Hi, a toy brand wants a flying pterosaur from us: a small quadcopter in the shape of one, with its own gamepad-style remote. They sell through chain shops and take 100,000 sets a year. Every year their buyers sit down with us over the returns, so it has to survive children, and the two of us shouldn't be arguing about batteries that won't come out. On the shelf it must read as a pterosaur with its wings spread, not as a drone with a head stuck on.

The aircraft has to lie fully assembled in a tray of 310 x 190 x 65 mm and weigh no more than 75 g. It should hover for six minutes on one 3.7 V lithium cell, at about 19 W. The cell comes out by hand for charging. It holds its height by itself, takes off and lands on one button, lights up and roars. It stands on its own feet on a hard floor. If a rotor is caught in hair or a curtain, all four must stop within a second. It's for calm, dry weather outdoors, and both units go through the toy drop test from 850 mm. The remote runs on ordinary AAA cells and is no wider than 130 mm. Toy rules say its battery compartment needs a tool to open, and the screw mustn't come loose from the cover.

We're a normal toy factory: moulding and a tool room, painting, printing, die cutting, board placement, wiring and packing benches. Around us are the usual suppliers for motors, cells, loudspeakers, fasteners, springs, pressed and turned metal, rubber, foam and vacuum-formed trays.

The designer's answer:

**What the brief comes down to**

I work with an aircraft of 65 g, which weighs 0.64 N, so each rotor lifts 0.16 N in hover. At 19 W and 3.7 V the cell gives just over 5 A. A fall from 850 mm brings 0.64 N x 0.85 m = 0.54 J, most likely onto the beak, a wingtip or a foot. Axes: x aft from midway between the rotors, y to the right, z up from the floor.

**Design decisions**

1. **Rotors stacked through the wings.** Each wing carries two 61 mm propellers on shafts only 19 mm apart, one above the wing and one below, with their planes 31 mm apart.
   - Two such discs one behind the other without overlap need a chord of over 122 mm. The wing is 48 mm deep there, and a slab no longer reads as a pterosaur.
   - Rotors of 40 mm would almost hide in the wing, but hover power goes with 1/diameter: 19 x 61/40 = 29 W.
   - Four discs in a row along the span leave no lever for pitch.

   An oval opening of 59 x 34.6 mm lets the air through. The discs still sweep past the wing, by about 18 mm in front and 14 mm behind.

2. **Balance decides where everything sits.** The pitch lever is only 9.5 mm. A centre of mass 2 mm aft would put (9.5 + 2)/19 = 60% of the weight on the rear pair. So the cell lies right forward in the belly, the loudspeaker sits in the chest, and the head has 1.3 mm walls against 0.8 mm in the wings. I estimate the centre of mass at x = -0.4 mm.

3. **Direct drive.** Four coreless motors, 7 x 20 mm, turn the propellers without gears. Hover needs an estimated 0.9 to 1.0 mN m at 19,000 rpm, and the motor is rated at 1.0. Full throttle is about 23,000 rpm, so lift rises by (23/19)², about 1.4 times the weight after losses. The motors' own bushes carry the rotors. Equal hands lie on the diagonals, so torques cancel. With hubs facing up or down, that makes four different propellers.

4. **Motors dropped in from above and shut in.** Each can stands on a ledge in a cup of the lower frame, where three crush ribs at 6.8 mm grip its 7 mm. One cover per pod clips over the roots of the four struts and stops both cans from above. Glue would make a motor change a scrapped frame.

5. **Two skins make the wing.** An upper shell and an arched lower frame, 0.8 mm thick, close into a hollow wing. Sixteen 1.4 x 4 mm screws from below hold them, four of them beside the openings, where the wing is reduced to narrow strips. The frame also carries the belly box, the spars, the motor cups and the wing feet. The spars are channels, so the leads of the motors and the wing lamps run inside them.

6. **PP where it bends, ABS where it is painted and glued.** Frame, shell, door, covers and propellers are PP: light, and it gives in a crash. The head is ABS because its halves are glued and PP hardly takes glue. It slides over a thick-walled tenon of the neck, and one 1.7 x 6 mm screw clamps it there.

7. **A cell the child can change.** The 0.5 Ah pouch cell, 32 x 20 x 9 mm, lies on a door that slides 5.1 mm aft and comes off, without a screw. The door carries the third foot. A larger cell adds about 2.6 g per 0.1 Ah, and current rises with mass to the power 1.5: at 75 g these motors would draw 5.2 x (75/65)^1.5 = 6.4 A, or 24 W, and pass their rating. So six minutes need at least 0.65 Ah, 0.65 x 0.8/5.1 = 6.1 minutes with a fifth left in the cell, and stronger motors that hover the guarded aircraft on 19 W. The cell's bay must be enlarged and the balance worked out anew. The plug is rated at 9 A, 15 A peak, against 8 A in a climb and about 13 A for the instant of starting with the present motors; to be checked again for the stronger ones. Both pairs of leads lie in loops, so the plug is parted outside the bay, and a cable tie on the deck takes the pull.

8. **Board under the back.** It holds the radio, gyro, barometer and motor switches. Open-cell foam shields the barometer from draught. The controller reads the motors' back voltage between pulses and cuts all four within half a second if one is blocked. Nothing brakes the other three, though. With an estimated 90 g mm² each, 2,000 rad/s and 0.95 mN m of drag, they slow with a time of 0.00000009 x 2,000/0.00095 = 0.19 s, so half a second after the cut they still run at 1/(1 + 0.5/0.19), about a quarter of their speed. Each motor needs a second switch that shorts it as a brake. The power key is pressed through a 6.4 mm tab of the shell that bends inward, so there is no loose button.

9. **The remote is built round one board.** Sticks, ten keys, switch and buzzer are all soldered to it. Its mouldings are ABS. The front shell and the board trap the rockers, and the two shells trap the shoulder buttons. Three AAA cells lie behind a cover with two tongues and one captive screw.

**How the pieces are made**

- Seventeen moulded shapes, all injection moulded. At 100,000 sets a year the moulds are well used, and bosses, clips and channels come with the shot. Vacuum-formed wings would need trimming and couldn't carry screw bosses or motor cups.
- Moulding asks for draft: 3 degrees on the skins' sides, and 3.2 degrees where the halves of a mould shut on each other in the motor covers' slots.
- Two boards are placed and soldered. The foam pad is die cut.
- Bought: motors, cell, plug and socket, loudspeaker, barometer, lamps, switches, sticks, contacts, screws, cable tie, AAA cells.

**Putting it together**

1. Press the motors into the frame, front shafts up and rear shafts down. Add lamps, leads and tie, then clip on the covers.
2. Screw down the tested board and solder the leads.
3. Press loudspeaker and foam into the shell, close it and drive the 16 screws.
4. Glue the head, slide it on and drive its screw.
5. Press on the propellers. The rear ones push their motors up against the covers, so a nest must back the pod.
6. Put in the cell, join the plug, tuck in the leads and slide the door shut.
7. Remote: load the front shell, add the board, clip the contacts into the rear shell, solder the battery leads with the shells open side by side, close, then fit cells and cover.

For service, the two upper propellers are pulled off first, as they are longer than the openings. The shell then lifts off with the head on, because the frame ends behind the chin.

**Check against the brief**

| Target | Verdict |
|---|---|
| Tray 310 x 190 x 65 mm | Met: 280 x 172 x 55 mm |
| 75 g | Open: 65 g by estimate as drawn, but a 0.65 Ah cell leaves only 75 - 68.9 = 6.1 g for guards, stronger motors and a larger bay; to be weighed with leads |
| 3.7 V, about 19 W | Not shown: 5.2 A x 3.7 V = 19 W as drawn is an estimate with nothing to spare; open with guards and the larger cell too, until the stronger motors are measured |
| Six minutes | Missed: 0.5 Ah / 5.2 A = 5.8 minutes to an empty cell, less in use |
| Cell out by hand | To be tested: there is no screw, but the door's click takes about 8 N. The 9 mm cell also has only 0.5 mm to swell, 6%, where about a tenth is usual; the larger bay must allow that, or a swollen cell can jam the door |
| Height hold, one-button flight, lights, roars | Hardware is there; flight to be tested |
| Stands on its feet | Not shown: by estimate the centre of mass is 3.6 mm behind the wing feet's front edges, but leads, guards and the larger cell can shift it; to be measured, and the feet moved forward if need be |
| Stop within a second | Missed by estimate: the power is cut within half a second, but the free rotors coast on past the second; with a brake on each motor, to be tested |
| Calm, dry weather | Nothing is sealed; lift reserve in wind to be tested |
| 850 mm drop, both units | To be tested |
| Remote up to 130 mm, AAA | Met: 116 mm |
| Reads as a pterosaur | Not shown: spread wings, crest and legs are drawn, but the propellers reach past the wings and guards will add to that; the buyer must judge a model with guards |
| Tool and captive screw | Tool: met, as the screw's cross-recessed head lies 2 - 1.4 = 0.6 mm below the surface. Captive screw: to be tested, as its thread passes the hole's edge by only (1.7 - 1.45)/2 = 0.12 mm a side |

**What I accept in exchange**

- The short pitch lever makes balance critical: half a millimetre matters.
- The motors hover at their rating, so their life is the first thing to test.
- The blades have no guards, and they pass the wing's edges in front and behind. That can't stay so near children: each propeller needs a guard that keeps fingers off its sweep. What it costs in weight, lift and looks has to be worked out.
- Four propellers that look alike can be mixed up on the bench and in the home. Each needs a moulded mark that names its place; the model has none yet.
- A nudge on the beak rocks the aircraft forward until the beak meets the floor, 1.9 mm below. Even at the full height of 55 mm the centre of mass would move by only 55 x 1.9/87.5 = 1.2 mm of its 3.6 mm, so by that estimate the aircraft settles back on its feet.

**Bare blades and a short flight**

The model that follows has neither the guards nor the larger cell and its motors. Both hold up release: the guards because the blades can cut a child, the cell because the brief asks for six minutes. The board still lacks the motors' brake, and that holds up release too, as all four rotors must stop within a second.

design.py (build123d, millimetres) builds the pieces and their assembly, and ends with product, the parts list, where each made piece names the folder of its shop programs. Its other words: bodies: what moves as one, the first standing still; joins: how the copies of a body hold; joints: a tree, each at 0 in the pose drawn; holds_by: the pair that keeps a setting, or hand, or load; followers: pushed along until they touch; cables: drawn only; order: each copy with the way it comes from, and how far; show: about six seconds of the product at work; beside: lies by the product; yearly: how many are made in a year; spec: the ratings, loads, sizes and flows of such a product; turn: leaves its place by turning; drives: what moves each axis; balances: it walks, flies, swims or balances; tolerances: datums, sizes and fits that matter, by piece. Part 1 of 3:

FILE: design.py
"""Pterosaur toy quadcopter with its remote. x runs aft, y to the right wing, z up from the floor."""
import math
from functools import cache

from build123d import *


# ---------------------------------------------------------------- rotors
ROTOR_X, ROTOR_Y = 9.5, 63
MOTOR_D, MOTOR_L, SHAFT_D, SHAFT_OUT, NOSE_D, NOSE_H = 7, 20, 1, 5, 2.5, 0.5  # coreless motor 720
FRONT_FACE_Z, REAR_FACE_Z = 32, 10.9  # the cans' shaft ends
HUB_GAP, HUB_D, HUB_STEM_D, HUB_H = 0.9, 4.2, 3.6, 6.4
HUB_BORE, HUB_BORE_TOLERANCE, HUB_BORE_L = 0.95, 0.03, SHAFT_OUT - HUB_GAP  # pressed on until the shaft meets the bore's floor
PROP_D, CAMBER, SWEEP = 61, 0.05, 0.22
UPPER_BLADE_AT, LOWER_BLADE_AT = 4.2, 3.7  # from the hub's mouth: 2 mm over the pod, 4 mm over the floor
BLADE_T = 0.75  # thick enough to fill out to the tips
# radius, chord, pitch angle
BLADE = [(1.2, 2.6, 20), (3.5, 4.2, 22), (7, 8.2, 19), (11, 9.5, 16), (17, 8.6, 13), (24, 6.6, 10.5), (29.6, 4.8, 9), (PROP_D / 2, 3.6, 9)]
FRONT_PROP_TURN, REAR_PROP_TURN = 80, 82

# ---------------------------------------------------------------- skin
WALL, DRAFT, SIDE_DRAFT = 0.8, 1, 3
SPAN = 280
ARCH_X, ARCH_Z, ARCH_FRONT_R, ARCH_REAR_R = 6, 22, 105, 200  # the camber of the wing's underside
THROAT_X, HIP_X, HEEL_X, SOLE_SEAM_Z = -25.5, 46, 65, 12.6  # the seam is level ahead of the throat and behind the heel
# y, leading edge, trailing edge, then the heights over the underside of the leading bead, the middle and the trailing edge
WING = [(0, -25.5, 35.4, 9.5, 4.8, 4), (6, -22.6, 35.4, 8.8, 4.7, 4), (12, -17.2, 35.4, 7.4, 4.4, 3.9), (17, -14, 37, 6.8, 4.3, 3.7),
        (23, -12.7, 42, 6.6, 4.3, 3.4), (27, -13, 41.8, 6.6, 4.3, 3.2),
        (33, -15, 39.3, 6.2, 4.5, 3), (40, -18, 36.3, 5.6, 4.5, 2.8), (50, -21, 32, 5.3, 4.5, 2.7), (64, -22.2, 26.2, 5.2, 4.6, 2.6),
        (80, -22, 19.8, 5.2, 4.7, 2.6), (95, -20.3, 13.8, 5.2, 4.8, 2.7),
        (110, -17.2, 8.2, 5.1, 4.9, 3), (125, -12.4, 2.8, 4.9, 4.8, 3.6), (134, -8.8, -0.3, 4.6, 4.5, 4), (138, -6.9, -1.8, 4.1, 4.1, 3.8),
        (SPAN / 2, -5, -3.5, 2.8, 2.8, 2.7)]
OPENING_X, OPENING_Y, OPENING_L, OPENING_W, OPENING_BEVEL_Z = -0.8, 64, 59, 34.6, 25.2
# Limbs, along their own x: x, the two sides, top, crown, depth of the grooves between fingers or toes
BACK = [(-42, -3, 3, 22.5, 1.2, 0), (-38, -3.8, 3.8, 26, 1.8, 0), (-33, -4.4, 4.4, 30, 2.3, 0), (-28, -4.9, 4.9, 31.1, 2.5, 0), (-22, -5.9, 5.9, 31.4, 3.1, 0),
        (-15, -10, 10, 31.4, 5.2, 0), (-7, -13.5, 13.5, 31.3, 6.2, 0),
        (4, -14, 14, 30.8, 5.8, 0), (16, -13, 13, 29.8, 5.3, 0), (27, -11, 11, 28.3, 5, 0), (35, -6.8, 6.8, 26.5, 3.6, 0), (40, -3.4, 3.4, 24.9, 2, 0),
        (42.8, -1.7, 1.7, 23.5, 1, 0), (43.8, -0.7, 0.7, 22.2, 0.4, 0)]
SHOULDER, UPPER_ARM_TURN = (-2.6, 5.6), 74
UPPER_ARM = [(0, -0.8, 0.8, 28.4, 0.6, 0), (1.2, -2.2, 2.2, 29, 1.6, 0), (4, -3.2, 3.2, 29.3, 2.6, 0), (10, -3.4, 3.4, 28.9, 2.8, 0),
             (17, -3.4, 3.4, 28.9, 2.8, 0), (19.5, -2.7, 2.7, 28.4, 2.2, 0), (21, -1.2, 1.2, 26.2, 0.9, 0)]
ELBOW, FOREARM_TURN = (1.7, 22.3), 135
FOREARM = [(0, -1.5, 1.5, 27.6, 1.2, 0), (3, -2.9, 2.9, 28.5, 2.5, 0), (12, -2.9, 2.9, 28.1, 2.6, 0), (22, -2.8, 2.8, 26.8, 2.4, 0),
           (28.5, -2.8, 2.8, 25.5, 1.6, 0), (31.5, -3.2, 3.2, 26.1, 0.7, 0), (33.5, -3.2, 3.2, 25.9, 0.4, 0.9),
           (37.3, -3.1, 3.1, 24.5, 0.3, 1), (40.2, -2.9, 2.9, 21.7, 0.3, 1), (41.4, -2.7, 2.7, 20.1, 0.2, 0.6)]
LEG = [(31, 9.5, 25.8, 23.4, 0.1, 0), (35, 11, 25.7, 24.7, 0.1, 0), (38, 15.4, 25.6, 25.7, 0.1, 0), (42.5, 18.2, 25.4, 26.8, 0.1, 0),
       (47, 19.3, 25.3, 24, 0.1, 0), (52, 19.3, 25.6, 21.9, 0.1, 0), (58, 18.5, 27, 20.4, 0.1, 0),
       (61, 18.6, 27, 17.6, 0.2, 0.3), (64, 19, 26.8, 16.3, 0.2, 0.9), (68, 19.3, 27.1, 16.5, 0.2, 1), (70.5, 19.5, 27.7, 18.2, 0.2, 1.3),
       (72.8, 19.6, 28.1, 22, 0.2, 1.5), (74.5, 19.7, 28.3, 22.9, 0.2, 1.5), (75.8, 20, 28.1, 21.6, 0.2, 1.2)]
SHANK = [(18, 15, 28.4, 21.9, 0.1, 0), (25, 14.5, 27.2, 19.2, 0.6, 0), (31, 13, 26.3, 17.3, 0.8, 0),
         *((r[0], r[1], r[2], z, 0.6, g) for r, z, g in zip(LEG[1:], (16.2, 15.5, 14.8, 14.3, 13.4, 10.3, 9.2, 9.1, 9.1, 9.2, 9.7, 10.5, 11.4),
                                                            (0,) * 6 + (0.1, 0.6, 0.6, 0.6, 0.5, 0.3, 0.1)))]
SPUR_X, SPUR_Y, SPUR_L, SPUR_W, SPUR_Z = 56.2, 22.7, 7.4, 6, (19.3, 25)

# ---------------------------------------------------------------- head
HEAD_WALL = 1.3  # its weight balances the hind legs
# x, bottom, top, then the half widths low, midway and high
SKULL = [(-95.8, 4.4, 5.4, 0.7, 0.7, 0.6), (-94.8, 3.6, 6.3, 1.6, 1.5, 1.3), (-92, 3.8, 7.4, 2, 1.8, 1.5), (-85, 5.1, 10.4, 2.8, 2.4, 1.9),
         (-75, 7.6, 15.1, 3.8, 3.1, 2.2), (-62, 11.2, 22.1, 5.1, 4, 2.6), (-52, 14.1, 28.1, 6.1, 4.4, 3),
         (-45, 16.2, 34.3, 6.6, 4.4, 3.4), (-40, 19, 38.9, 5.9, 4.6, 3.5), (-36, 24.5, 42, 4.6, 4.3, 3.5), (-31, 31.3, 45.5, 3.5, 3.8, 3.4),
         (-25, 38.3, 49, 2.8, 3.2, 3.1), (-17, 45.4, 53, 2.3, 2.7, 2.7), (-10.6, 49.2, 55, 2, 2.3, 2.3),
         (-8.2, 50.6, 54.7, 1.7, 2, 1.9), (-7, 52, 53.6, 0.9, 1, 0.9)]
JAW = [(-95.2, 2.9, 4.4, 0.6, 0.7, 0.7), (-94.3, 2.1, 5, 1.3, 1.4, 1.5), (-91.5, 1.9, 5.8, 1.7, 2, 2.1), (-85, 2.1, 8, 2.3, 2.7, 2.9),
       (-75, 3.6, 11, 3.2, 3.7, 3.9), (-62, 6.8, 15.2, 4.4, 5, 5.3), (-52, 9.8, 18.3, 5.4, 6.1, 6.4),
       (-44, 12.6, 21.5, 6.4, 7.1, 7.3), (-38.2, 14.7, 23, 7, 7.6, 7.5), (-36.4, 15.3, 22, 6.7, 7.1, 7)]
CHEEK = [(-46, 19, 21, 5, 5, 4.5), (-43.8, 18.6, 25.6, 6.6, 6.3, 5.4), (-41.5, 18.6, 27, 7.8, 7.6, 6.6), (-39.5, 18.4, 26.2, 8.2, 8, 7),
         (-37.7, 18.2, 23.8, 8, 7.8, 7.1), (-36.9, 18.4, 21.4, 6.6, 6.6, 6.2)]
BROW = [(-72.6, 14, 15, 3.7, 3.7, 3.5), (-68.3, 13.4, 17.5, 4.5, 4.4, 3.9), (-65, 16, 19.5, 4.6, 4.6, 4.1), (-59, 19.8, 22.7, 4.9, 4.9, 4.4),
        (-52, 23.5, 26.6, 5.3, 5.3, 4.7), (-46, 26.9, 30.8, 5.5, 5.5, 4.9), (-41, 30.2, 35.8, 5.4, 5.4, 4.8),
        (-38.3, 32.4, 38.8, 5.2, 5.2, 4.6), (-34, 36.3, 39.6, 4.9, 4.8, 4.5), (-31.8, 38.4, 39.8, 4.6, 4.6, 4.3)]
LIP = [(-94.1, 3.8, 4.7, 2.1, 2.1, 2.1), (-91.5, 4.3, 5.4, 2.5, 2.5, 2.5), (-85, 6, 7.2, 3.3, 3.3, 3.3), (-75, 8.8, 10.1, 4.3, 4.3, 4.3),
       (-62, 12.6, 14.1, 5.7, 5.7, 5.7), (-52, 15.5, 17.1, 6.8, 6.8, 6.8),
       (-44, 17.8, 19.5, 7.8, 7.8, 7.8), (-40.8, 18.8, 20.5, 8.5, 8.5, 8.5), (-39, 19.6, 20.6, 8.5, 8.5, 8.5)]
EYE_X, EYE_Z, EYE_TILT, EYE_RIM, EYE_RIM_Y, EYE_R, EYE_Y = -47, 24, 20, (4, 2.8), 5.9, 2.4, 6.6
NOSTRIL, NOSTRIL_FLOOR = [(-60.8, 15.6), (-55, 16.9), (-50.6, 19.2), (-52.4, 22.8), (-58.6, 19.3)], 3.2
HEAD_PEGS, HEAD_BOSS_D, HEAD_PEG_D, HEAD_PEG_L = [(-68, 12.6), (-44, 29.6), (-27, 42)], 3.2, 1.4, 1.6
TENON_X, TENON_W, TENON_TOP_Z, NECK_PLAY = -48.6, 5.4, 24.6, 0.1  # the neck runs on inside the head
TENON_SLOT, NECK_POCKET = (-47.2, -45, 1.6), ((-40, 1), (-33.6, 2))  # cores of the thick-walled neck: from, to and width; x and half width
BULKHEAD_X, BULKHEAD_TOP_Z, HEAD_SCREW_X = (-47, -40.6), 27, -43

# ---------------------------------------------------------------- fastening
SCREW_D, SCREW_L, SCREW_HEAD_D, SCREW_HEAD_H = 1.4, 4, 2.7, 1.15
PILOT_D, CLEAR_D, BOSS_D, SPIGOT_D = 1.1, 1.8, 3.2, 2.9
PAD_D, RECESS_D, PAD_DROP = 5.2, 3.3, 1.3
WING_SCREW, HAND_SCREW, CHEST_SCREW, TAIL_SCREW, FOOT_SCREW, FOOT_SEAT_Z = (24.5, 32.5), (-21.8, 45.8), (-9.2, 20.6), (38.2, 0), (67, 23.1), 10.5
TIP_SCREW, NECK_SCREW = (-5, 122), (-31, 0)
NOSE_RIM_SCREW, TAIL_RIM_SCREW, THIN_PAD_DROP = (-16.3, 87), (19.4, 72), 2.6  # they close the strips beside the opening into boxes
TAB_X, TAB_D, TAB_NECK_W, TAB_ROOT_X, TAB_SLIT = 4, 6.4, 3.4, 10.4, 0.6  # the power key: a tab of the back that bends
TAB_HOLE_D, TAB_FLOAT = 2.6, 0.05  # the hole cores the post under the tab

# ---------------------------------------------------------------- lower frame
BOX_X, BOX_W, BOX_Z, BOX_CORNER = (-15.4, 35), 33.6, 7, 3.2
DOOR_T, DOOR_W, DOOR_X, DOOR_STEP_X, DOOR_PLAY, DOOR_TRAVEL = 0.9, 28, -12.4, 26, 0.15, 5.1
LUG_X, LUG_L, LUG_Y, NOTCH_X = (3.5, 21.4), 4.2, (12.6, 15.3), (8.3, 13.3)
DETENT_H, TONGUE_Y, CHIN_GAP = 0.8, (10.6, 13), 0.5
VENT_X, VENT_PITCH, VENT_D = 6, (6, 4.1), 1.3
REAR_FOOT = ((21.5, 34.6, 6.4), (29.6, 34.4, 3.3))  # from, to and half width, at the door and on the floor
DECK_Z, RIB_X, RIB_T, LEDGE_Y, SHUT_DRAFT = 17.4, (-11.4, 2.2, 17.5), 1.1, 11.2, 3.2
SLEEVE_D, SLEEVE_LOW_D, POD_SEAM_Z, SLEEVE_LIP_D = 9.3, 10.4, 22.8, 4.8
SLEEVE_BORE, CRUSH_RIB_D, CRUSH_BORE, MOTOR_PLAY, LEAD_ROOM = 7.1, 0.8, 6.8, 0.15, 0.9  # the ribs press on the 7 mm can
FRONT_SLEEVE_Z, REAR_SLEEVE_Z = (14.6, 32.9), (10.1, 32.6)
WINDOW_W, WINDOW_Z = 1.8, 24.6  # at the slots' round ends; they widen upward, so that the mould's halves shut on a slope
CUP_END_D, WEB_W, WEB_Z, RISER_X = 8.7, 3.6, 17, -4.8  # the front cup's closed end, drawn down round the can's tail and leads
SPAR_W, SPAR_Z, OUTER_SPAR_W, OUTER_SPAR_Z = 3, 17, 2.7, 19.9
BRIDGES = [(38.5, 42), (55.5, 60.2)]  # where the wire channel is closed above and open below
STRUT_W, STRUT_TURNS, ROOT_W, ROOT_Z = 2.4, (48, 46), 1.7, 17
CLAW_R, CLAW_T, CLAW_TOP_Z, CLAW_PLAY, CLAW_BARB = (5.3, 6.6), 1.1, (25, 24.4), 0.05, 0.45  # the motor cover's claws straddle the struts' roots
CLAW_ROOM, CLAW_LAND, CLAW_TIP_Z, CLAW_DRAFT = 0.25, 0.35, 15.5, 0.55  # the barbs pass the roots with room to spare, so that all click in
CATCH_Z = ROOT_Z - CLAW_ROOM
WING_FOOT_AT, WING_FOOT_TOP, WING_FOOT_SOLE, WING_FOOT_ROUND = (-1, 97.8), (10, 4.8), (6, 3.2), 0.9
LAMP_D, LAMP_FLANGE_D, CHEST_LAMP, WING_LAMP = 3, 3.8, (-4.3, 20.4), (-0.8, 106)

# ---------------------------------------------------------------- electrics, all
CELL_SIZE, CELL_PLAY, CELL_GUIDE_H, CELL_LEAD_IN = (32, 20, 9), 0.5, 4, 0.6  # pouch cell 902030 over its protection board; it has 0.5 to swell
CELL_X = -13.8  # the cell lies right forward, on the box's front rail, to balance the aircraft between its rotors
PLUG_X, PLUG_Y, SOCKET_SIZE, SOCKET_MOUTH, PLUG_GRIP, PLUG_HOLD, PLUG_PITCH = 31.2, -1.5, (4, 7.5, 6.2), (2.6, 4.5, 4.8), 0.04, 5, 2  # BT2.0
LEAD_SLOT_AT, LEAD_SLOT, LEAD_LOOP_Y, TIE_STRAP, TIE_HEAD = (21.7, -5), (3.4, 2), 12.6, (2.5, 1), (5, 3.6, 4.7)
BOARD_X, BOARD_W, BOARD_Z, BOARD_T, BOARD_CORNER = (-13.6, 17.4), 30, 20.7, 0.8, 2
BOARD_POST_X, BOARD_POST_Y, BOARD_HOLE_D = (-10, 13.6), 11.4, 1.7
SPEAKER_X, SPEAKER_Z, SPEAKER_D, SPEAKER_H, MAGNET_D, MAGNET_H, MAGNET_GRIP = -14.2, 24, 15, 3.6, 7.6, 1.4, 0.1  # in the chest, for the balance
SPEAKER_STOP_X, SPEAKER_STOP_Y, SPEAKER_PLAY = (-16.6, -14.7), (6.3, 7.2), 0.2  # under the speaker's rim, clear of its cone
GRILLE_X, GRILLE_Y, GRILLE_W = (-20.4, -16.4), (0, 2.6), 1.2
KEY_SIZE, KEY_H, KEY_TRAVEL = (3.9, 3, 1.5), 2, 0.25  # tactile switch TS-1088
BAROMETER_AT, BAROMETER_SIZE = (12.1, -5.2), (2.5, 2, 1)
FOAM_D, FOAM_T, FOAM_SQUEEZE, FOAM_SOCKET = 5, 4, 0.5, (4.2, 2.2)
LEAD_PAD_Y, MOTOR_PAD_X, BLUE_PAD_X, RED_PAD_X = 13.5, (1.4, 3.4, 6.4, 8.4), (-0.8, -2.6), (-4.6, -6.4)
REAR_PAD_X, SUPPLY_PAD_Y, SPEAKER_PAD_Y, AERIAL_PAD = 15.7, (4.6, 7.4), (-0.4, 1.4), (-12.2, 2.5)
MOTOR_LEAD_D, FINE_LEAD_D, SUPPLY_LEAD_D = 0.6, 0.4, 1.4  # AWG 32, 34 and 22

# ---------------------------------------------------------------- remote: it lies on its back, x to the right, y to its top edge, the origin between the sticks
REMOTE_AT, REMOTE_TURN = (-118, -100, 0), -45
CASE_WALL, CASE_SEAM_Z, CASE_FACE_Z, CASE_LIP_H = 2, 23.2, 32, 1.2
# x, y of the rim, then how far the face and the back are drawn in from it
CASE = [(0, 30.7, 10, 8), (13, 30.6, 10, 8), (25, 30.2, 9.8, 8), (37, 27.3, 8, 8), (45.5, 20.7, 5.4, 8), (51.7, 10.7, 4.4, 8), (55.6, -1.3, 4.8, 8),
        (57.5, -13.3, 6, 8), (57.8, -25.3, 7, 8), (56.2, -37.3, 7, 8),
        (51.8, -47.3, 6.5, 7.5), (44.5, -53.6, 6, 7), (36.5, -55.7, 5.5, 6.5), (29, -52.6, 5.5, 6), (23.4, -45.3, 5, 6), (16.7, -37.3, 4, 5.5),
        (9, -33, 2.8, 5), (0, -32.3, 2.6, 5)]
ROUNDING = [(0, 0), (0.25, 0.035), (0.5, 0.12), (0.72, 0.28), (0.88, 0.51), (0.965, 0.76), (1, 1)]  # share of the height, share of the drawing in
STICK_X, STICK_TILT = 30.5, 23
STICK_PIVOT_H, STICK_BODY, STICK_SHAFT_D, STICK_FLATS, STICK_SHAFT_TOP = 6.6, (13.2, 13.2, 11), 4, 3, 12
CAP_D, CAP_T, CAP_TOP_Z, CAP_STEM_D, DOME_R, DOME_T, DOME_SKIRT_Z = 19, 3.3, 54, 8, 13.2, 1.4, 2.3
PANEL_W, PANEL_H, PANEL_GROOVE, BEZEL_D, BEZEL_TOP_D, BEZEL_HOLE_D, BEZEL_TOP_Z = 37.6, 0.8, 0.8, 31, 24.6, 22.4, 37.5
PILOT_SLOT, PILOT_SLOT_Y, PILOT_LAMP_Y, PILOT_LAMP_Z = (13, 4), 10.4, 7.9, 27.4
ROCKER_X, ROCKER_Y, ROCKER_SIZE, ROCKER_PROUD = (18.8, 34.8), -24.3, (13, 3), 1
ROCKER_PIVOT_Z, ROCKER_LEG_X, ROCKER_PIN_D, ROCKER_TILT, ROCKER_FLOAT = 28.6, 4.4, 1.6, 3.2, 0.3
SLIDER_Y, SLIDER_SLOT, SLIDER_KNOB, SLIDER_TRAVEL, SLIDER_GRIP = -25.7, (9.6, 5), (6.2, 4.6), 2, 0.1
SHOULDER_KEY_AT, SHOULDER_KEY_TURN, SHOULDER_KEY_SIZE, SHOULDER_R, SHOULDER_PROUD = (37, 27.3), 27.6, (19.6, 7), 28.6, 1.4
SHOULDER_EAR_R, SHOULDER_REACH = 26, 5.9
PANEL_BOARD = [(29.5, 24), (45.5, 15.6), (45.5, -26.5), (43.5, -28.5)]
PANEL_BOARD_Z, PANEL_BOARD_T = 20.8, 1.6
CASE_SCREW_D, CASE_SCREW_L, CASE_SCREW_HEAD_D, CASE_SCREW_HEAD_H = 1.7, 6, 3.2, 1.4
CASE_PILOT_D, CASE_CLEAR_D, CASE_BOSS_D, WELL_D, WELL_FLOOR = 1.35, 2.1, 3.8, 4, 1
UPPER_SCREW, GRIP_SCREW, PANEL_SCREW, COVER_SCREW = (40, 13), (39, -42), (9, -18), (0, -22.3)
AAA_D, AAA_L, AAA_PITCH, AAA_Y, AAA_Z = 10.3, 44.3, 10.9, -1, 7.4  # IEC LR03
HOLD_L, HOLD_W, HOLD_TOP_Z, HOLD_WALL, CRADLE_X = 49, 33.2, 12.8, 1.5, 14
CORNER_R, RIB_ROOT_R = 0.9, 0.4  # inside corners of the rear shell: between walls, and at the roots of ribs
COVER_SIZE, COVER_Y, COVER_EAR_D, COVER_EAR_T, COVER_PLAY, TONGUE_X, TONGUE_W = (58, 40.2), -0.5, 7, 3, 0.2, 13, 6
COVER_NOTCH, BOARD_REST, BUZZER_HOLES_Y, BUZZER_HOLE_D, BUZZER_HOLE_PITCH = (0.55, 8), (6, 1.5), 23.6, 1.8, 3.2
COVER_TONGUE, COVER_HOLE_D, CAPTIVE_NECK = (1.3, 1.1, 1.8), 1.45, (1.2, 2.2)  # reach, height and heel; the neck's diameter and length
CONTACT_T, CONTACT_W, CONTACT_PIP, CONTACT_PLAY, CONTACT_SLOT, CONTACT_LANCE = 0.3, 8, 0.8, 0.15, 1.3, 0.35
COIL_WIRE, COIL_R, COIL_TURNS = 0.5, (2.9, 1.4), 4
SLIDE_SIZE, SLIDE_LEVER, SLIDE_PINS, SLIDE_LEGS = (8.6, 4.4, 4.5), (2, 1.5, 4), (-2, 0, 2), (-4.1, 4.1)
SIDE_KEY_SIZE, SIDE_KEY_OUT = (4.7, 3.5, 1.6), 1
CELL_PAD_X, CELL_PAD_Y, REMOTE_AERIAL_PAD = 17, 14, (-8.6, -1.6)
CELL_LEAD_TURN = (21, 4)  # where the battery leads' loops turn back
STICK_LEG, STICK_PIN_AT, STICK_PIN_PITCH = 5.6, 8.6, 2.5


# ================================================================ lofting
def tan(degrees):
    return math.tan(math.radians(degrees))


def arch(x):
    """Height of the wing's underside at x."""
    x = max(x, THROAT_X)
    r = ARCH_FRONT_R if x < ARCH_X else ARCH_REAR_R
    return ARCH_Z - r + math.sqrt(r * r - (x - ARCH_X) ** 2)


def seam(x):
    """Height of the seam between upper shell and lower frame at x."""
    down = min(max((x - HIP_X) / (HEEL_X - HIP_X), 0), 1)
    return (arch(min(x, HIP_X)) + WALL) * (1 - down) + SOLE_SEAM_Z * down


@cache
def below(drop=0.0, reach=200):
    """All that lies under the seam, lowered by drop."""
    at = lambda x: (x, seam(x) - drop)
    with BuildPart() as space:
        with BuildSketch(Plane.XZ):
            with BuildLine():
                ThreePointArc(at(THROAT_X), at((THROAT_X + ARCH_X) / 2), at(ARCH_X))
                ThreePointArc(at(ARCH_X), at((ARCH_X + HIP_X) / 2), at(HIP_X))
                Polyline(at(HIP_X), at(HEEL_X), at(reach), (reach, -reach), (-reach, -reach), at(-reach), at(THROAT_X))
            make_face()
        extrude(amount=reach, both=True)
    return space.part


def even(rows, count):
    """Rows at even steps, on curves that pass through the given ones and never overshoot them."""
    steps = [math.hypot(b[0] - a[0], max(abs(v - u) for u, v in zip(a[1:4], b[1:4]))) for a, b in zip(rows, rows[1:])]
    rates = [[(v - u) / h for u, v in zip(a, b)] for a, b, h in zip(rows, rows[1:], steps)]
    slopes = [rates[0], *([2 * p * q / (p + q) if p * q > 0 else 0 for p, q in zip(a, b)] for a, b in zip(rates, rates[1:])), rates[-1]]
    out = []
    for i in range(count):
        s, k = i * sum(steps) / (count - 1), 0
        while k < len(steps) - 1 and s > steps[k]:
            s, k = s - steps[k], k + 1
        t, h = s / steps[k], steps[k]
        out.append([(1 + 2 * t) * (1 - t) ** 2 * a + t * (1 - t) ** 2 * h * p + t * t * (3 - 2 * t) * b + t * t * (t - 1) * h * q
                    for a, b, p, q in zip(rows[k], rows[k + 1], slopes[k], slopes[k + 1])])
    return out


def inset(rows, wall, ways, ends=None):
    """The rows a wall further in; ways says how each column moves, ends between which two places rows are kept."""
    out = []
    for k, row in enumerate(rows):
        a, b = rows[max(k - 1, 0)], rows[min(k + 1, len(rows) - 1)]
        if ends is None or ends[0] <= row[0] <= ends[1]:
            out.append([row[0], *(row[i] + way * wall * min(math.hypot(1, (b[i] - a[i]) / (b[0] - a[0])), 2.2) for i, way in enumerate(ways, 1))])
    return out


def outline(poles, at=Plane.XY):
    """A smooth curve steered by its poles, closed by a straight line."""
    spans = len(poles) - 3
    curve = Edge.make_bspline([at.from_local_coords(p) for p in poles], [0] * 3 + [k / spans for k in range(spans + 1)] + [1] * 3, 3)
    return Wire([curve, Edge.make_line(curve @ 1, curve @ 0)])


@cache
def wing(wall=0.0):
    """The right wing, running on below the seam and past the middle; with a wall, the room in it."""
    rows = even([(-2 - wall, *WING[0][1:]), *WING[1:]], 52)
    sections = []
    for y, nose, tail, bead, middle, rear in inset(rows, wall, (1, -1, -1, -1, -1), (-5, 136) if wall else None):
        chord, lean, low = tail - nose, tan(SIDE_DRAFT), -2 - wall
        r = min(3.2 - wall, chord / 4.5)
        shape = [(nose + lean * low, low), (nose, 0), (nose + 0.05 * r, 0.55 * bead), (nose + 0.6 * r, bead), (nose + 1.35 * r, bead),
                 (nose + 1.7 * r + 0.015 * chord, middle), (nose + 0.55 * chord, middle),
                 (tail - r - 0.12 * chord, 0.65 * middle + 0.35 * rear), (tail - 0.9 * r, rear), (tail - 0.2 * r, 0.92 * rear), (tail - 0.04 * r, 0.5 * rear),
                 (tail, 0), (tail - lean * low, low)]
        sections.append(outline([(x, y, arch(x) + h) for x, h in shape]))
    return Solid.make_loft(sections)


def limb(rows, root, wall=0.0, ends=None, origin=(0, 0), turn=0, count=36):
    """A back, arm or leg that rises or hangs from the seam and runs on past it to the height root; with a wall, the room in it."""
    way, first, last = 1 if root < ARCH_Z else -1, rows[0][0], rows[-1][0]
    at, sections = Plane((*origin, 0), x_dir=Vector(1, 0).rotate(Axis.Z, turn)), []
    for x, y0, y1, top, crown, groove in inset(even(rows, count), wall, (1, -1, -1.08 * way, 0, 0), ends):
        base, half = seam(at.from_local_coords((x, 0, 0)).X), (y1 - y0) / 2
        if wall > 0:
            top, crown, groove = top - way * groove, crown * (half / (half + wall)) ** 0.5, 0
        high = way * (top - base)
        eaves = high - crown
        lean, foot = tan(SIDE_DRAFT), way * (root - base) - wall
        wall_top = eaves - min(1.2, half / 2)
        side = [(half - lean * h, h) for h in (foot, (foot + wall_top) / 2, wall_top, eaves)]
        roof = [(u * side[-1][0], high - crown * u ** 1.6 - groove * g) for u, g in ((0.78, 0), (0.48, 0), (0.33, 1.5), (0.18, 0))]
        points = side + roof + [(0, high)] + [(-u, h) for u, h in (side + roof)[::-1]]
        tilt = lean * (first + last - 2 * x) / (last - first)
        sections.append(outline([(x + tilt * h, (y0 + y1) / 2 + u, base + way * h) for u, h in points], at))
    return Solid.make_loft(sections)


def both(shape):
    """A feature of the right side and its twin on the left."""
    return [shape, shape.mirror(Plane.XZ)]


@cache
def back(wall=0.0):
    return limb(BACK, 9, wall, (-40.6, 39) if wall > 0 else None, count=40)


@cache
def upper_arm(wall=0.0):
    return limb(UPPER_ARM, 14, wall, (2, 18) if wall else None, SHOULDER, UPPER_ARM_TURN, count=20)


@cache
def forearm(wall=0.0):
    return limb(FOREARM, 11, wall, (2.6, 38.2) if wall else None, ELBOW, FOREARM_TURN)


@cache
def leg(wall=0.0):
    return limb(LEG, 7, wall, (33.6, 73.8) if wall else None)


@cache
def shank(wall=0.0):
    return limb(SHANK, 26, wall, (21, 70) if wall else None)


@cache
def opening(grow=0.0):
    """The steel that forms the right wing's opening: drafted below, flaring into a bevel at the top."""
    levels = [(5, (5 - OPENING_BEVEL_Z) * tan(SIDE_DRAFT)), (OPENING_BEVEL_Z, 0), (OPENING_BEVEL_Z + 6, 3)]
    with BuildPart() as plug:
        for z, more in levels:
            with BuildSketch(Plane((OPENING_X, OPENING_Y, z - grow / 4))):
                Ellipse(OPENING_W / 2 + more + grow, OPENING_L / 2 + more + grow)
        loft(ruled=True)
    return plug.part


def flank(rows, past, wall=0.0, ends=None, count=36):
    """The right half of a part of the head, running on to y = past beyond the middle plane; with a wall, the room in it."""
    sections = []
    for x, z0, z1, low, mid, high in inset(even(rows, count), wall, (1, -1, -1, -1, -1), ends):
        h, lean = z1 - z0, tan(SIDE_DRAFT)
        r = min(h / 4.5, 2.6 - wall / 2)
        points = [(past, z0 + lean * past), (0.05 * low, z0), (0.6 * low, z0 + 0.04 * r), (low, z0 + 0.45 * r), (low, z0 + 1.3 * r),
                  (mid, z0 + 1.3 * r + 0.12 * h), ((mid + high) / 2, z1 - r - 0.16 * h), (high, z1 - r),
                  (0.8 * high, z1 - 0.1 * r), (0.05 * high, z1), (past, z1 - lean * past)]
        sections.append(outline([(x, y, z) for y, z in points]))
    return Solid.make_loft(sections)


# ================================================================ small features
def peg(x, y, z0, z1, d, draft=DRAFT):
    """A round boss or core pin, d across at z0, that narrows toward z1."""
    at, long = Plane((x, y, z0), z_dir=(0, 0, z1 - z0)), abs(z1 - z0)
    return Solid.make_cone(d / 2, d / 2 - long * tan(draft), long, at) if draft else Solid.make_cylinder(d / 2, long, at)


def frustum(start, end, z0, z1):
    """A block from the rectangle start (x0, x1, y0, y1) at z0 to the rectangle end at z1."""
    (a, za), (b, zb) = sorted([(start, z0), (end, z1)], key=lambda level: level[1])
    at = Plane((a[0], a[3], za), x_dir=(1, 0, 0), z_dir=(0, -1, 0))
    return Solid.make_wedge(a[1] - a[0], zb - za, a[3] - a[2], b[0] - a[0], a[3] - b[3], b[1] - a[0], a[3] - b[2], at)


def rib(x0, x1, y0, y1, z0, z1, draft=0.6):
    """A rib, block or blade of steel that has the given size at z0 and narrows toward z1."""
    less, (x0, x1), (y0, y1) = abs(z1 - z0) * tan(draft), sorted((x0, x1)), sorted((y0, y1))
    return frustum((x0, x1, y0, y1), (x0 + less, x1 - less, y0 + less, y1 - less), z0, z1)


def about(centre, size):
    return (centre[0] - size[0] / 2, centre[0] + size[0] / 2, centre[1] - size[1] / 2, centre[1] + size[1] / 2)


def twins(*shapes):
    return [copy for shape in shapes for copy in both(shape)]


def either(*points):
    return [(x, side * y, z) for x, y, z in points for side in ((1, -1) if y else (1,))]


PADS = [(x, y, round(arch(x) - PAD_DROP, 1)) for x, y in (WING_SCREW, HAND_SCREW, CHEST_SCREW, TIP_SCREW, TAIL_SCREW, NECK_SCREW)]
PADS += [(x, y, round(arch(x) - drop, 1)) for (x, y), drop in ((NOSE_RIM_SCREW, PAD_DROP), (TAIL_RIM_SCREW, THIN_PAD_DROP))]
SEATS = [*PADS, (*FOOT_SCREW, FOOT_SEAT_Z)]  # of the screws' heads, on the right side and in the middle
SHELL_SCREWS = either(*SEATS)
BOARD_SCREWS = [(BOARD_POST_X[0], -BOARD_POST_Y), (BOARD_POST_X[1], BOARD_POST_Y)]
BOARD_TOP, DECK_TOP, DOOR_TOP = BOARD_Z + BOARD_T, DECK_Z + WALL, BOX_Z + DOOR_T
SPEAKER_TOP, NECK_Z, CHIN_X = SPEAKER_Z + SPEAKER_H, seam(THROAT_X), JAW[-1][0]
KEY_TOP, FOAM_Z, CUP_Z = BOARD_TOP + KEY_H, BOARD_TOP + BAROMETER_SIZE[2] - FOAM_SQUEEZE, FRONT_FACE_Z - MOTOR_L - LEAD_ROOM - WALL
LAMPS = [(x, y, round(seam(x) + 0.5, 1)) for x, y in (CHEST_LAMP, WING_LAMP)]


# ================================================================ upper shell
def claw_notches():
    """Wedges that part the tips of the fingers and toes."""
    finger, toe, out = Location((*ELBOW, 0), FOREARM_TURN), (LEG[-1][1] + LEG[-1][2]) / 2, []
    for side in (1, -1):
        for at, x, y in ((finger, FOREARM[-1][0], side * 0.95), (Location(), LEG[-1][0], toe + side * 1.4)):
            with BuildPart() as wedge:
                with BuildSketch(Plane.XY.offset(SOLE_SEAM_Z)):
                    Polygon((x - 0.5, y), (x + 1, y - 0.9), (x + 1, y + 0.9), align=None)
                extrude(amount=14, dir=(-tan(2), 0, 1))
            out.append(wedge.part.moved(at))
    return out


@cache
def torso(wall=0.0):
    """Right wing and arm with the back, running on below the seam; with a wall, the room in them."""
    with BuildPart() as skin:
        for part in (wing, back, forearm, upper_arm):
            add(part(wall))
    return skin.part


def spur(wall=0.0):
    base = about((SPUR_X, SPUR_Y), (SPUR_L - 2.4 * wall, SPUR_W - 2.4 * wall))
    return frustum(base, about((SPUR_X, SPUR_Y), (0.6 + wall / 2,) * 2), SPUR_Z[0], SPUR_Z[1] - 2.6 * wall) + rib(*base, SPUR_Z[0], SOLE_SEAM_Z - wall, -DRAFT)


@cache
def shell_room():
    """The hollow under the right half of the upper shell, less its bosses."""
    with BuildPart() as room:
        add([torso(WALL), leg(WALL)])
        add(opening(WALL), mode=Mode.SUBTRACT)
        add([peg(x, y, 4, 34, BOSS_D - 0.5 + 2.2 * ((x, y) == HAND_SCREW) + 0.2 * (z < SOLE_SEAM_Z), -0.8) for x, y, z in SEATS], mode=Mode.SUBTRACT)
        add(neck_walls(), mode=Mode.SUBTRACT)
        add([speaker_socket(), *[peg(x, y, z + 1.2, 34, 1.1, -DRAFT) for x, y, z in LAMPS]], mode=Mode.SUBTRACT)  # with stops behind the lamps
    return room.part


def neck_walls():
    """Ahead of its screw the neck has thick walls round a small pocket, to bear a knock on the beak"""
    (x0, w0), (x1, w1) = NECK_POCKET
    with BuildPart() as walls:
        add(rib(TENON_X, NECK_SCREW[0] - 0.2, -8, 8, 4, 34, -0.8))
        with BuildSketch(Plane.XY.offset(NECK_Z)) as plan:
            Polygon((x0, -w0), (x1, -w1), (x1, w1), (x0, w0), align=None)
        extrude(amount=14, taper=DRAFT, mode=Mode.SUBTRACT)
        extrude(plan.sketch, amount=-2, mode=Mode.SUBTRACT)
    return walls.part


def socket(x, y, mouth, stop, bore):
    """A round socket that hangs from the roof, with a lead-in and a shoulder to stop on."""
    r = bore / 2
    with BuildPart() as ring:
        with BuildSketch(Plane.XZ.shift_origin((x, 0, 0)).offset(-y)):
            Polygon((r + 0.2, mouth), (r + WALL, mouth), (r + WALL + 0.1, 34), (r - 0.65, 34), (r - 0.55, stop), (r, stop), (r, mouth + 0.25), align=None)
        revolve(axis=Axis((x, y, 0), (0, 0, 1)))
    return ring.part


def speaker_socket():
    """The speaker's magnet is pressed into it"""
    return socket(SPEAKER_X, 0, SPEAKER_TOP - MAGNET_H + 0.05, SPEAKER_TOP, MAGNET_D - MAGNET_GRIP)


def foam_socket():
    """It holds the foam over the pressure sensor"""
    return socket(*BAROMETER_AT, FOAM_Z + FOAM_T - FOAM_SOCKET[1], FOAM_Z + FOAM_T, FOAM_SOCKET[0]) & back(WALL / 2)


def tab_post():
    """It hangs under the tab and presses the key"""
    foot = KEY_TOP + TAB_FLOAT
    return (peg(TAB_X, 0, foot + 0.4, 34, TAB_HOLE_D + 1.35, -DRAFT) + peg(TAB_X, 0, foot, foot + 0.5, TAB_HOLE_D, -10)) & back(WALL / 2)


def tab_hole():
    return peg(TAB_X, 0, BACK[7][3], KEY_TOP + TAB_FLOAT + 1.2, TAB_HOLE_D)


def tab_slit():
    """The slit that frees the tab on three sides."""
    with BuildPart() as slit:
        with BuildSketch(Plane((TAB_X, 0, BACK[7][3] - 3))):
            for grow, long, mode in ((TAB_SLIT, TAB_ROOT_X - TAB_X, Mode.ADD), (0, TAB_ROOT_X, Mode.SUBTRACT)):
                Circle(TAB_D / 2 + grow, mode=mode)
                Rectangle(long, TAB_NECK_W + 2 * grow, align=(Align.MIN, Align.CENTER), mode=mode)
        extrude(amount=4)
    return slit.part


def tenon():
    """The neck's end inside the head, with a lead-in; it runs on below the seam"""
    half = TENON_W / 2 + 2 * tan(SIDE_DRAFT)
    with BuildPart() as end:
        add(rib(TENON_X, CHIN_X, -half, half, NECK_Z - 2, TENON_TOP_Z, SIDE_DRAFT))
        chamfer(end.faces().sort_by(Axis.X)[0].edges().sort_by(Axis.Z)[1:], 0.5)
    return end.part


@cache
def make_upper_shell():
    x0, x1, wide = TENON_SLOT
    with BuildPart() as shell:
        add([torso(), leg()])
        add([spur(), tenon()])
        add(opening(), mode=Mode.SUBTRACT)
        add(below(), mode=Mode.SUBTRACT)
        add(shell_room(), mode=Mode.SUBTRACT)
        add([spur(WALL), *claw_notches(), rib(x0, x1, -wide / 2, wide / 2, NECK_Z - 1, TENON_TOP_Z - 1.5), tab_slit()], mode=Mode.SUBTRACT)
        add([peg(x, y, seam(x) + 0.7, z + WALL, SPIGOT_D) for x, y, z in SEATS])  # the bosses stand in sockets of the frame
        add([*[peg(x, y, z, z + SCREW_L + 0.5, PILOT_D, 0) for x, y, z in SEATS], peg(HEAD_SCREW_X, 0, NECK_Z - 1, TENON_TOP_Z - 1.3, CASE_PILOT_D, 0)],
            mode=Mode.SUBTRACT)
        split(bisect_by=Plane.XZ, keep=Keep.BOTTOM)
        mirror(about=Plane.XZ)
        add([tab_post(), foam_socket()])
        add(tab_hole(), mode=Mode.SUBTRACT)
    return shell.part


# ================================================================ lower frame
def box_body(less=0.0, z0=BOX_Z, z1=24):
    """The belly box, less a wall all round, between two heights."""
    less += (ARCH_Z - z1) * tan(DRAFT)
    with BuildPart() as box:
        with BuildSketch(Plane((sum(BOX_X) / 2, 0, z1))) as plan:
            Rectangle(BOX_X[1] - BOX_X[0] - 2 * less, BOX_W - 2 * less)
            chamfer(plan.vertices(), BOX_CORNER - 0.6 * less)
        extrude(amount=z0 - z1, taper=DRAFT)
    return box.part


@cache
def bay(top=DECK_Z):
    """The steel that comes up through the door opening: the cell's bay and, behind it, the room for the plug."""
    lip = BOX_Z + WALL
    less = WALL + (ARCH_Z - lip) * tan(DRAFT)
    rear, side, corner = BOX_X[1] - less, BOX_W / 2 - less, BOX_CORNER - 0.6 * less
    half = [(DOOR_X, DOOR_W / 2), (DOOR_STEP_X, DOOR_W / 2), (DOOR_STEP_X, side), (rear - corner, side), (rear, side - corner)]
    with BuildPart() as steel:
        with BuildSketch(Plane.XY.offset(lip)) as plan:
            Polygon(*[(x, -y) for x, y in half], *half[::-1], align=None)
        extrude(amount=top - lip, taper=SHUT_DRAFT)
        extrude(plan.sketch, amount=-2)
    return steel.part


def door_step():
    """The room for the door's wide rear end."""
    return rib(DOOR_STEP_X, 40, -20, 20, BOX_Z - 1, DOOR_TOP + 0.05, 0)


def gutters():
    """The hollows over the door rails, cored from above past the deck's edge"""
    with BuildPart() as steel:
        add(box_body(WALL, BOX_Z + WALL, DECK_TOP + 1))
        add(bay(DECK_TOP + 2), mode=Mode.SUBTRACT)
        add(rib(DOOR_STEP_X, 50, -25, 25, BOX_Z + WALL, DECK_TOP + 2, SHUT_DRAFT), mode=Mode.SUBTRACT)
        add([rib(x - RIB_T / 2, x + RIB_T / 2, -20, 20, BOX_Z, DECK_TOP) for x in RIB_X], mode=Mode.SUBTRACT)
    return steel.part


def door_ledges():
    """Ribs that come down from the deck to 0.05 over the door's right tongue and edge, so that the door can't be pushed in on the cell"""
    return [rib(x - RIB_T / 2, x + RIB_T / 2, LEDGE_Y, DOOR_W / 2 + 0.6, DECK_Z + 0.1, DOOR_TOP + 0.05 + WALL * (x < DOOR_X + 2)) for x in RIB_X]


def at_struts(y=ROTOR_Y):
    """The place of each strut of a pod, x pointing outward from its motor, with the pod's end: 0 front, 1 rear."""
    return [(Location((way * ROTOR_X, y, 0), 90 - way * 90 + side * turn), way > 0) for way, turn in zip((-1, 1), STRUT_TURNS) for side in (1, -1)]


def struts(width, z0, z1, draft):
    """The four struts of the right pod beyond their roots, as tall blades."""
    blade = rib(CLAW_R[1] + 0.2, 17, -width / 2, width / 2, z0, z1, draft)
    return [blade.moved(at) for at, rear in at_struts()]


def about_motor(way, y):
    """The plane of a sleeve's profile and its axis, at the pod's front (way -1) or rear."""
    return Plane.XZ.shift_origin((way * ROTOR_X, 0, 0)).offset(-y), Axis((way * ROTOR_X, y, 0), (0, 0, 1))


@cache
def pod():
    """The lower part of the right pod, solid: two cups, the web between them and the roots of the struts."""
    low, end, step = SLEEVE_LOW_D / 2, CUP_END_D / 2, FRONT_SLEEVE_Z[0]
    front = [(0, CUP_Z), (end - 1.2, CUP_Z), (end - 0.65, CUP_Z + 0.4), (end - 0.05, CUP_Z + 1.3), (end + 0.05, step), (low - 0.3, step)]
    rear = [(0, REAR_SLEEVE_Z[0]), (low - 0.7, REAR_SLEEVE_Z[0]), (low - 0.3, REAR_SLEEVE_Z[0] + 0.4)]
    with BuildPart() as body:
        for way, foot in ((-1, front), (1, rear)):
            plane, axis = about_motor(way, ROTOR_Y)
            with BuildSketch(plane):
                Polygon(*foot, (low, seam(way * ROTOR_X) - WALL / 2), (low - 0.02, POD_SEAM_Z), (0, POD_SEAM_Z), align=None)
            revolve(axis=axis)
        for at, rear_end in at_struts():
            w, widest = ROOT_W / 2, seam((at * Location((CLAW_R[1], 0))).position.X) - WALL / 2
            plan = lambda reach, less: (MOTOR_D / 2, reach, less - w, w - less)
            add([frustum(plan(CLAW_R[1] + 1.4, 0), plan(CLAW_R[1] + 1.3, 0.02), widest, min(widest + 1.3, POD_SEAM_Z - 0.1)).moved(at),
                 frustum(plan(CLAW_R[1] + 1.4, 0), plan(CLAW_R[1], 0.045), widest, ROOT_Z).moved(at)])
        half = WEB_W / 2 + 0.1
        add([rib(-ROTOR_X, ROTOR_X, ROTOR_Y - half, ROTOR_Y + half, POD_SEAM_Z, WEB_Z),
             rib(-ROTOR_X, RISER_X + 1.5, ROTOR_Y - half + 0.15, ROTOR_Y + half - 0.15, WEB_Z + 0.5, CUP_Z)])
    return body.part

def pod_rooms():
    """What the upper half of the mould forms in the right pod: the motors' seats, with a ledge under each can, and the trough for their leads."""
    rooms, r, mouth = [], SLEEVE_BORE / 2, POD_SEAM_Z
    for way, seat, inside, floor in ((-1, FRONT_FACE_Z - MOTOR_L, MOTOR_D / 2 - 0.7, CUP_Z + WALL), (1, REAR_FACE_Z, SLEEVE_LIP_D / 2, REAR_SLEEVE_Z[0])):
        wide = r + (mouth - seat) * tan(0.6)
        with BuildPart() as bore:
            with BuildSketch(Plane.XZ):
                Polygon((0, floor), (inside, floor), (inside, seat), (r, seat), (wide, mouth - 0.3), (wide + 0.3, mouth), (wide + 0.3, mouth + 2), (0, mouth + 2),
                        align=None)
            revolve(axis=Axis.Z)
            with Locations((0, 0, seat)):
                with PolarLocations((CRUSH_BORE + CRUSH_RIB_D) / 2, 3, 180):  # crush ribs grip the can along its length
                    Cylinder(CRUSH_RIB_D / 2, mouth - seat - 1.5, align=UP, mode=Mode.SUBTRACT)
        rooms.append(bore.part.moved(Location((way * ROTOR_X, ROTOR_Y, 0), 90 + way * 90)))
    half = WEB_W / 2 - WALL + 0.1
    return rooms + [rib(-ROTOR_X, ROTOR_X, ROTOR_Y - half, ROTOR_Y + half, mouth + 1, WEB_Z + WALL),
                    rib(-ROTOR_X, RISER_X + 0.7, ROTOR_Y - half + 0.12, ROTOR_Y + half - 0.12, mouth + 1, CUP_Z + WALL)]


def spar_windows():
    """The openings under the bridges of the right spar; their sloping ends let the two halves of the mould shut."""
    half = SPAR_W / 2 - WALL
    return [frustum((-half, half, y0 - 0.9, y1 + 0.9), (0.15 - half, half - 0.15, y0, y1), SPAR_Z - 2, seam(0) - WALL) for y0, y1 in BRIDGES]


def channels():
    """The wire channel of the right spar, open upward between the bridges."""
    inner, outer, top = SPAR_W / 2 - WALL, OUTER_SPAR_W / 2 - WALL, seam(0) + 1
    spans = [(BOX_W / 2 - 2, BRIDGES[0][0], inner, SPAR_Z), (BRIDGES[0][1], BRIDGES[1][0], inner, SPAR_Z),
             (BRIDGES[1][1], ROTOR_Y, inner, SPAR_Z), (ROTOR_Y, WING_FOOT_AT[1], outer, OUTER_SPAR_Z)]
    slope = 0.9 / (seam(0) - WALL - SPAR_Z + 2)
    ends = lambda y0, y1, z: (y0 + (seam(0) - WALL - z) * slope - 0.02, y1 - (seam(0) - WALL - z) * slope + 0.02)
    return [frustum((-half - 0.03, half + 0.03, *ends(y0, y1, top)), (0.05 - half, half - 0.05, *ends(y0, y1, z + WALL)), top, z + WALL)
            for y0, y1, half, z in spans]


def wing_foot(wall=0.0):
    """The right wing's landing foot; with a wall, the room in it."""
    with BuildPart() as foot:
        for size, z in ((WING_FOOT_SOLE, wall), (WING_FOOT_TOP, ARCH_Z + 2)):
            with BuildSketch(Plane((*WING_FOOT_AT, z))):
                RectangleRounded(*[v - 2 * wall for v in size], WING_FOOT_ROUND - 0.75 * wall)
        loft(ruled=True)
    return foot.part


def screw_holes():
    """For each screw: the recess for its head, its hole, and the socket for the shell's boss."""
    return [cut for x, y, z in SEATS for cut in (peg(x, y, z, z - 4, RECESS_D, -DRAFT), peg(x, y, z, z + WALL, CLEAR_D, 0),
                                                 peg(x, y, z + WALL, z + 4, SPIGOT_D + 0.4, -SIDE_DRAFT))]


@cache
def frame_plate():
    """The right half of the plate under the wings and of all that hangs from it, up to the seam."""
    with BuildPart() as plate:
        add(torso())
        add(below(WALL), mode=Mode.SUBTRACT)
        add(opening().cut(*struts(STRUT_W + 0.3, 3, 35, 0.5)), mode=Mode.SUBTRACT)
        add(shank())
        add(shank(WALL) - peg(*FOOT_SCREW, SOLE_SEAM_Z + 0.5, 5, PAD_D - 0.3, -DRAFT), mode=Mode.SUBTRACT)
        add([box_body(), wing_foot(), rib(-SPAR_W / 2, SPAR_W / 2, BOX_W / 2 - 1, ROTOR_Y, 24, SPAR_Z),
             rib(-OUTER_SPAR_W / 2, OUTER_SPAR_W / 2, ROTOR_Y + 0.5, WING_FOOT_AT[1], 24, OUTER_SPAR_Z),
             *[peg(x, y, z + 4, z - 0.5, PAD_D + 0.4, SIDE_DRAFT) for x, y, z in PADS]])
        add(below(), mode=Mode.INTERSECT)
        add(rib(-50, CHIN_X + CHIN_GAP, -10, 10, 10, 25, 0), mode=Mode.SUBTRACT)  # it ends behind the chin, so that the shell lifts off with the head on
    return plate.part


def grille():
    """Slots in the chest, under the speaker"""
    return [rib(*GRILLE_X, y - GRILLE_W / 2, y + GRILLE_W / 2, NECK_Z - 2, ARCH_Z, 0) for y in GRILLE_Y]


def speaker_stop():
    """A rib on the box's front wall; with its twin it keeps the speaker in the shell's socket"""
    return rib(*SPEAKER_STOP_X, *SPEAKER_STOP_Y, seam(SPEAKER_STOP_X[0]) - WALL / 4, SPEAKER_Z - SPEAKER_PLAY)


@cache
def make_lower_frame():
    cell_side, cell_stop, guide = CELL_SIZE[1] / 2 + CELL_PLAY, CELL_X + CELL_SIZE[0] + CELL_PLAY, (DECK_Z + 0.1, DECK_Z - CELL_GUIDE_H)
    with BuildPart() as frame:
        add(frame_plate())
        # the pod, the ribs of its struts, collars for the lamps
        add([pod(), *[(blade & below(-1) & opening(-0.3)) - below(WALL / 2) for blade in struts(WALL + 0.2, 17, 26, 0.6)],
             *[peg(x, y, seam(x) - 0.4, z, LAMP_D + 1.8) for x, y, z in LAMPS]])
        # the box: a tub for the board above the deck, the cell's bay below it
        add([box_body(WALL, DECK_TOP, 25), gutters()], mode=Mode.SUBTRACT)
        add(bay(), mode=Mode.SUBTRACT)
        add([door_step(), rib(*NOTCH_X, DOOR_W / 2 - 1, LUG_Y[1] + 0.3, BOX_Z - 1, DOOR_TOP, 0)], mode=Mode.SUBTRACT)
        stop = [(cell_stop + lead_in, cell_stop + 1.45 - lead_in / 10, 2 - cell_side + lead_in / 10, cell_side - 2 - lead_in / 10) for lead_in in (0, CELL_LEAD_IN)]
        add([rib(RIB_X[0], RIB_X[-1], cell_side, cell_side + 0.9, *guide), frustum(*stop, *guide),
             *door_ledges()])  # with smooth walls beside and behind the cell; the rear one slopes, so that the cell swings in
        add([*[peg(x, BOARD_POST_Y, DECK_TOP - 0.1, BOARD_Z, BOSS_D + 0.1) for x in BOARD_POST_X],
             peg(TAB_X, 0, DECK_TOP - 0.1, BOARD_Z, 2)])  # the board's posts, one of them under the key
        add(speaker_stop())
        # motor seats, wire ways and holes
        add([*pod_rooms(), *grille(), *[peg(x, BOARD_POST_Y, DECK_Z - 0.8, BOARD_Z + 0.1, PILOT_D, 0) for x in BOARD_POST_X]], mode=Mode.SUBTRACT)
        add([*spar_windows(), wing_foot(WALL)], mode=Mode.SUBTRACT)
        add([*channels(), *screw_holes(), *[peg(x, y, z + 1, z - 3, LAMP_D - 0.08, 0) for x, y, z in LAMPS]], mode=Mode.SUBTRACT)
        split(bisect_by=Plane.XZ, keep=Keep.BOTTOM)
        mirror(about=Plane.XZ)
        add(stadium(*LEAD_SLOT_AT, LEAD_SLOT, DECK_Z - 0.1, DECK_TOP + 0.1, 0), mode=Mode.SUBTRACT)  # for the battery leads
    return frame.part


def windows(way):
    """The three slots in the top of the cover's front (way -1) or rear sleeve; their backs lean into the bore and notch its end."""
    with BuildPart() as slot:
        with BuildSketch(Plane.YZ.offset(SLEEVE_LIP_D / 2)):
            with BuildLine():
                r, high = WINDOW_W / 2, 9
                y, z, _ = Vector(0, WINDOW_Z + r) + Vector(r, 0).rotate(Axis.Z, -SHUT_DRAFT)
                top = y + high * tan(SHUT_DRAFT)
                ThreePointArc((-y, z), (0, WINDOW_Z), (y, z))
                Polyline((y, z), (top, z + high), (-top, z + high), (-y, z))
            make_face()
        extrude(amount=SLEEVE_LIP_D)
        add(peg(0, 0, WINDOW_Z - 1, z + high + 1, SLEEVE_BORE + 0.1, SHUT_DRAFT), mode=Mode.SUBTRACT)
    return [slot.part.moved(Location((way * ROTOR_X, 0, 0), turn)) for turn in (90 - way * 90, 90, 270)]


def claw(top):
    """A shoulder on the sleeve and a block under it, which its gap parts into two prongs; each has a barb, with a lead-in, under the strut's root.
    The barbs' backs are square, and each bears about 7 N. The block is widest at their level, and its face toward the cup leans away."""
    (r0, r1), gap = CLAW_R, ROOT_W / 2 + CLAW_PLAY
    wide = gap + CLAW_T

    def plan(z):
        more = (POD_SEAM_Z - CATCH_Z - abs(z - CATCH_Z)) * tan(CLAW_DRAFT)
        return r0 + (POD_SEAM_Z - z) * tan(SHUT_DRAFT), r1 + more, -wide - more, wide + more

    with BuildPart() as body:
        add([frustum((3, r1, -wide, wide), (3, r1 - 0.03, 0.03 - wide, wide - 0.03), POD_SEAM_Z, top - 1.2),
             frustum((3, r1 - 0.03, 0.03 - wide, wide - 0.03), (3, SLEEVE_D / 2, 0.3 - wide, wide - 0.3), top - 1.2, top),
             *[frustum(plan(CATCH_Z), plan(z), CATCH_Z, z) for z in (POD_SEAM_Z, CLAW_TIP_Z)]])
        with BuildSketch(Plane.YZ):
            half = [(gap, CLAW_TIP_Z), (gap - CLAW_BARB, CATCH_Z - CLAW_LAND), (gap - CLAW_BARB, CATCH_Z)]
            Polygon(*half, *[(-y, z) for y, z in half[::-1]], align=None)
        extrude(amount=r1 + 1, mode=Mode.SUBTRACT)
    return body.part


def claw_gaps():
    """The steel that comes down between each claw's prongs and forms the tops of their barbs."""
    (r0, r1), gap = CLAW_R, ROOT_W / 2 + CLAW_PLAY
    steel = frustum((r0 - 0.05, r1 + 0.5, -gap, gap), (r0 - 0.38, r1 + 1, -gap - 0.08, gap + 0.08), CATCH_Z, CLAW_TOP_Z[0] + 0.2)
    return [steel.moved(at) for at, rear in at_struts(0)]


def cover_rooms():
    """The bores of the motor cover, with a shoulder over each can, and the way down for the rear motor's leads."""
    rooms, r, lip, mouth, roof = [], SLEEVE_BORE / 2, SLEEVE_LIP_D / 2, POD_SEAM_Z, REAR_SLEEVE_Z[1] - WALL
    for way, seat, top in ((-1, FRONT_FACE_Z + MOTOR_PLAY, FRONT_SLEEVE_Z[1]), (1, REAR_FACE_Z + MOTOR_L + MOTOR_PLAY, roof)):
        (plane, axis), wide = about_motor(way, 0), r + (seat - mouth) * tan(0.6)
        with BuildPart() as bore:
            with BuildSketch(plane):
                Polygon((0, mouth), (wide + 0.3, mouth), (wide, mouth + 0.4), (r, seat), (lip, seat), (lip, top), (0, top), align=None)
            revolve(axis=axis)
        rooms.append(bore.part)
    half = WEB_W / 2 - WALL + 0.08
    return rooms + [rib(-ROTOR_X + SLEEVE_LOW_D / 2 - 0.4, ROTOR_X, -half, half, mouth, roof, 0.55)]


@cache
def make_motor_cover():
    """The upper part of a pod; it clips over the struts' roots and shuts both motors in. Its origin lies on the floor under the pod's middle."""
    r, low, half = SLEEVE_D / 2, SLEEVE_LOW_D / 2 - 0.02, WEB_W / 2 + 0.1
    with BuildPart() as cover:
        for way, top in ((-1, FRONT_SLEEVE_Z[1]), (1, REAR_SLEEVE_Z[1])):
            plane, axis = about_motor(way, 0)
            with BuildSketch(plane):
                Polygon((0, POD_SEAM_Z), (low, POD_SEAM_Z), (low - 0.02, POD_SEAM_Z + 0.7), (r + 0.15, POD_SEAM_Z + 1.2), (r, top - 0.3), (r - 0.3, top), (0, top),
                        align=None)
            revolve(axis=axis)
        add(rib(-ROTOR_X, ROTOR_X, -half, half, POD_SEAM_Z, REAR_SLEEVE_Z[1], 0.6))
        add([claw(CLAW_TOP_Z[rear]).moved(at) for at, rear in at_struts(0)])
        add([*cover_rooms(), *claw_gaps()], mode=Mode.SUBTRACT)
        add([*windows(-1), *windows(1)], mode=Mode.SUBTRACT)
    return cover.part


def rear_foot(wall=0.0, drop=0.0):
    (a0, a1, a), (b0, b1, b) = REAR_FOOT
    t, low = (BOX_Z + DOOR_T * (1.2 if wall else 0.5)) / BOX_Z, wall / BOX_Z
    level = lambda k: (b0 + (a0 - b0) * k + 1.5 * wall, b1 + (a1 - b1) * k - wall, -(b + (a - b) * k - 1.1 * wall), b + (a - b) * k - 1.1 * wall)
    return frustum(level(low), level(t), wall - drop, t * BOX_Z - drop)
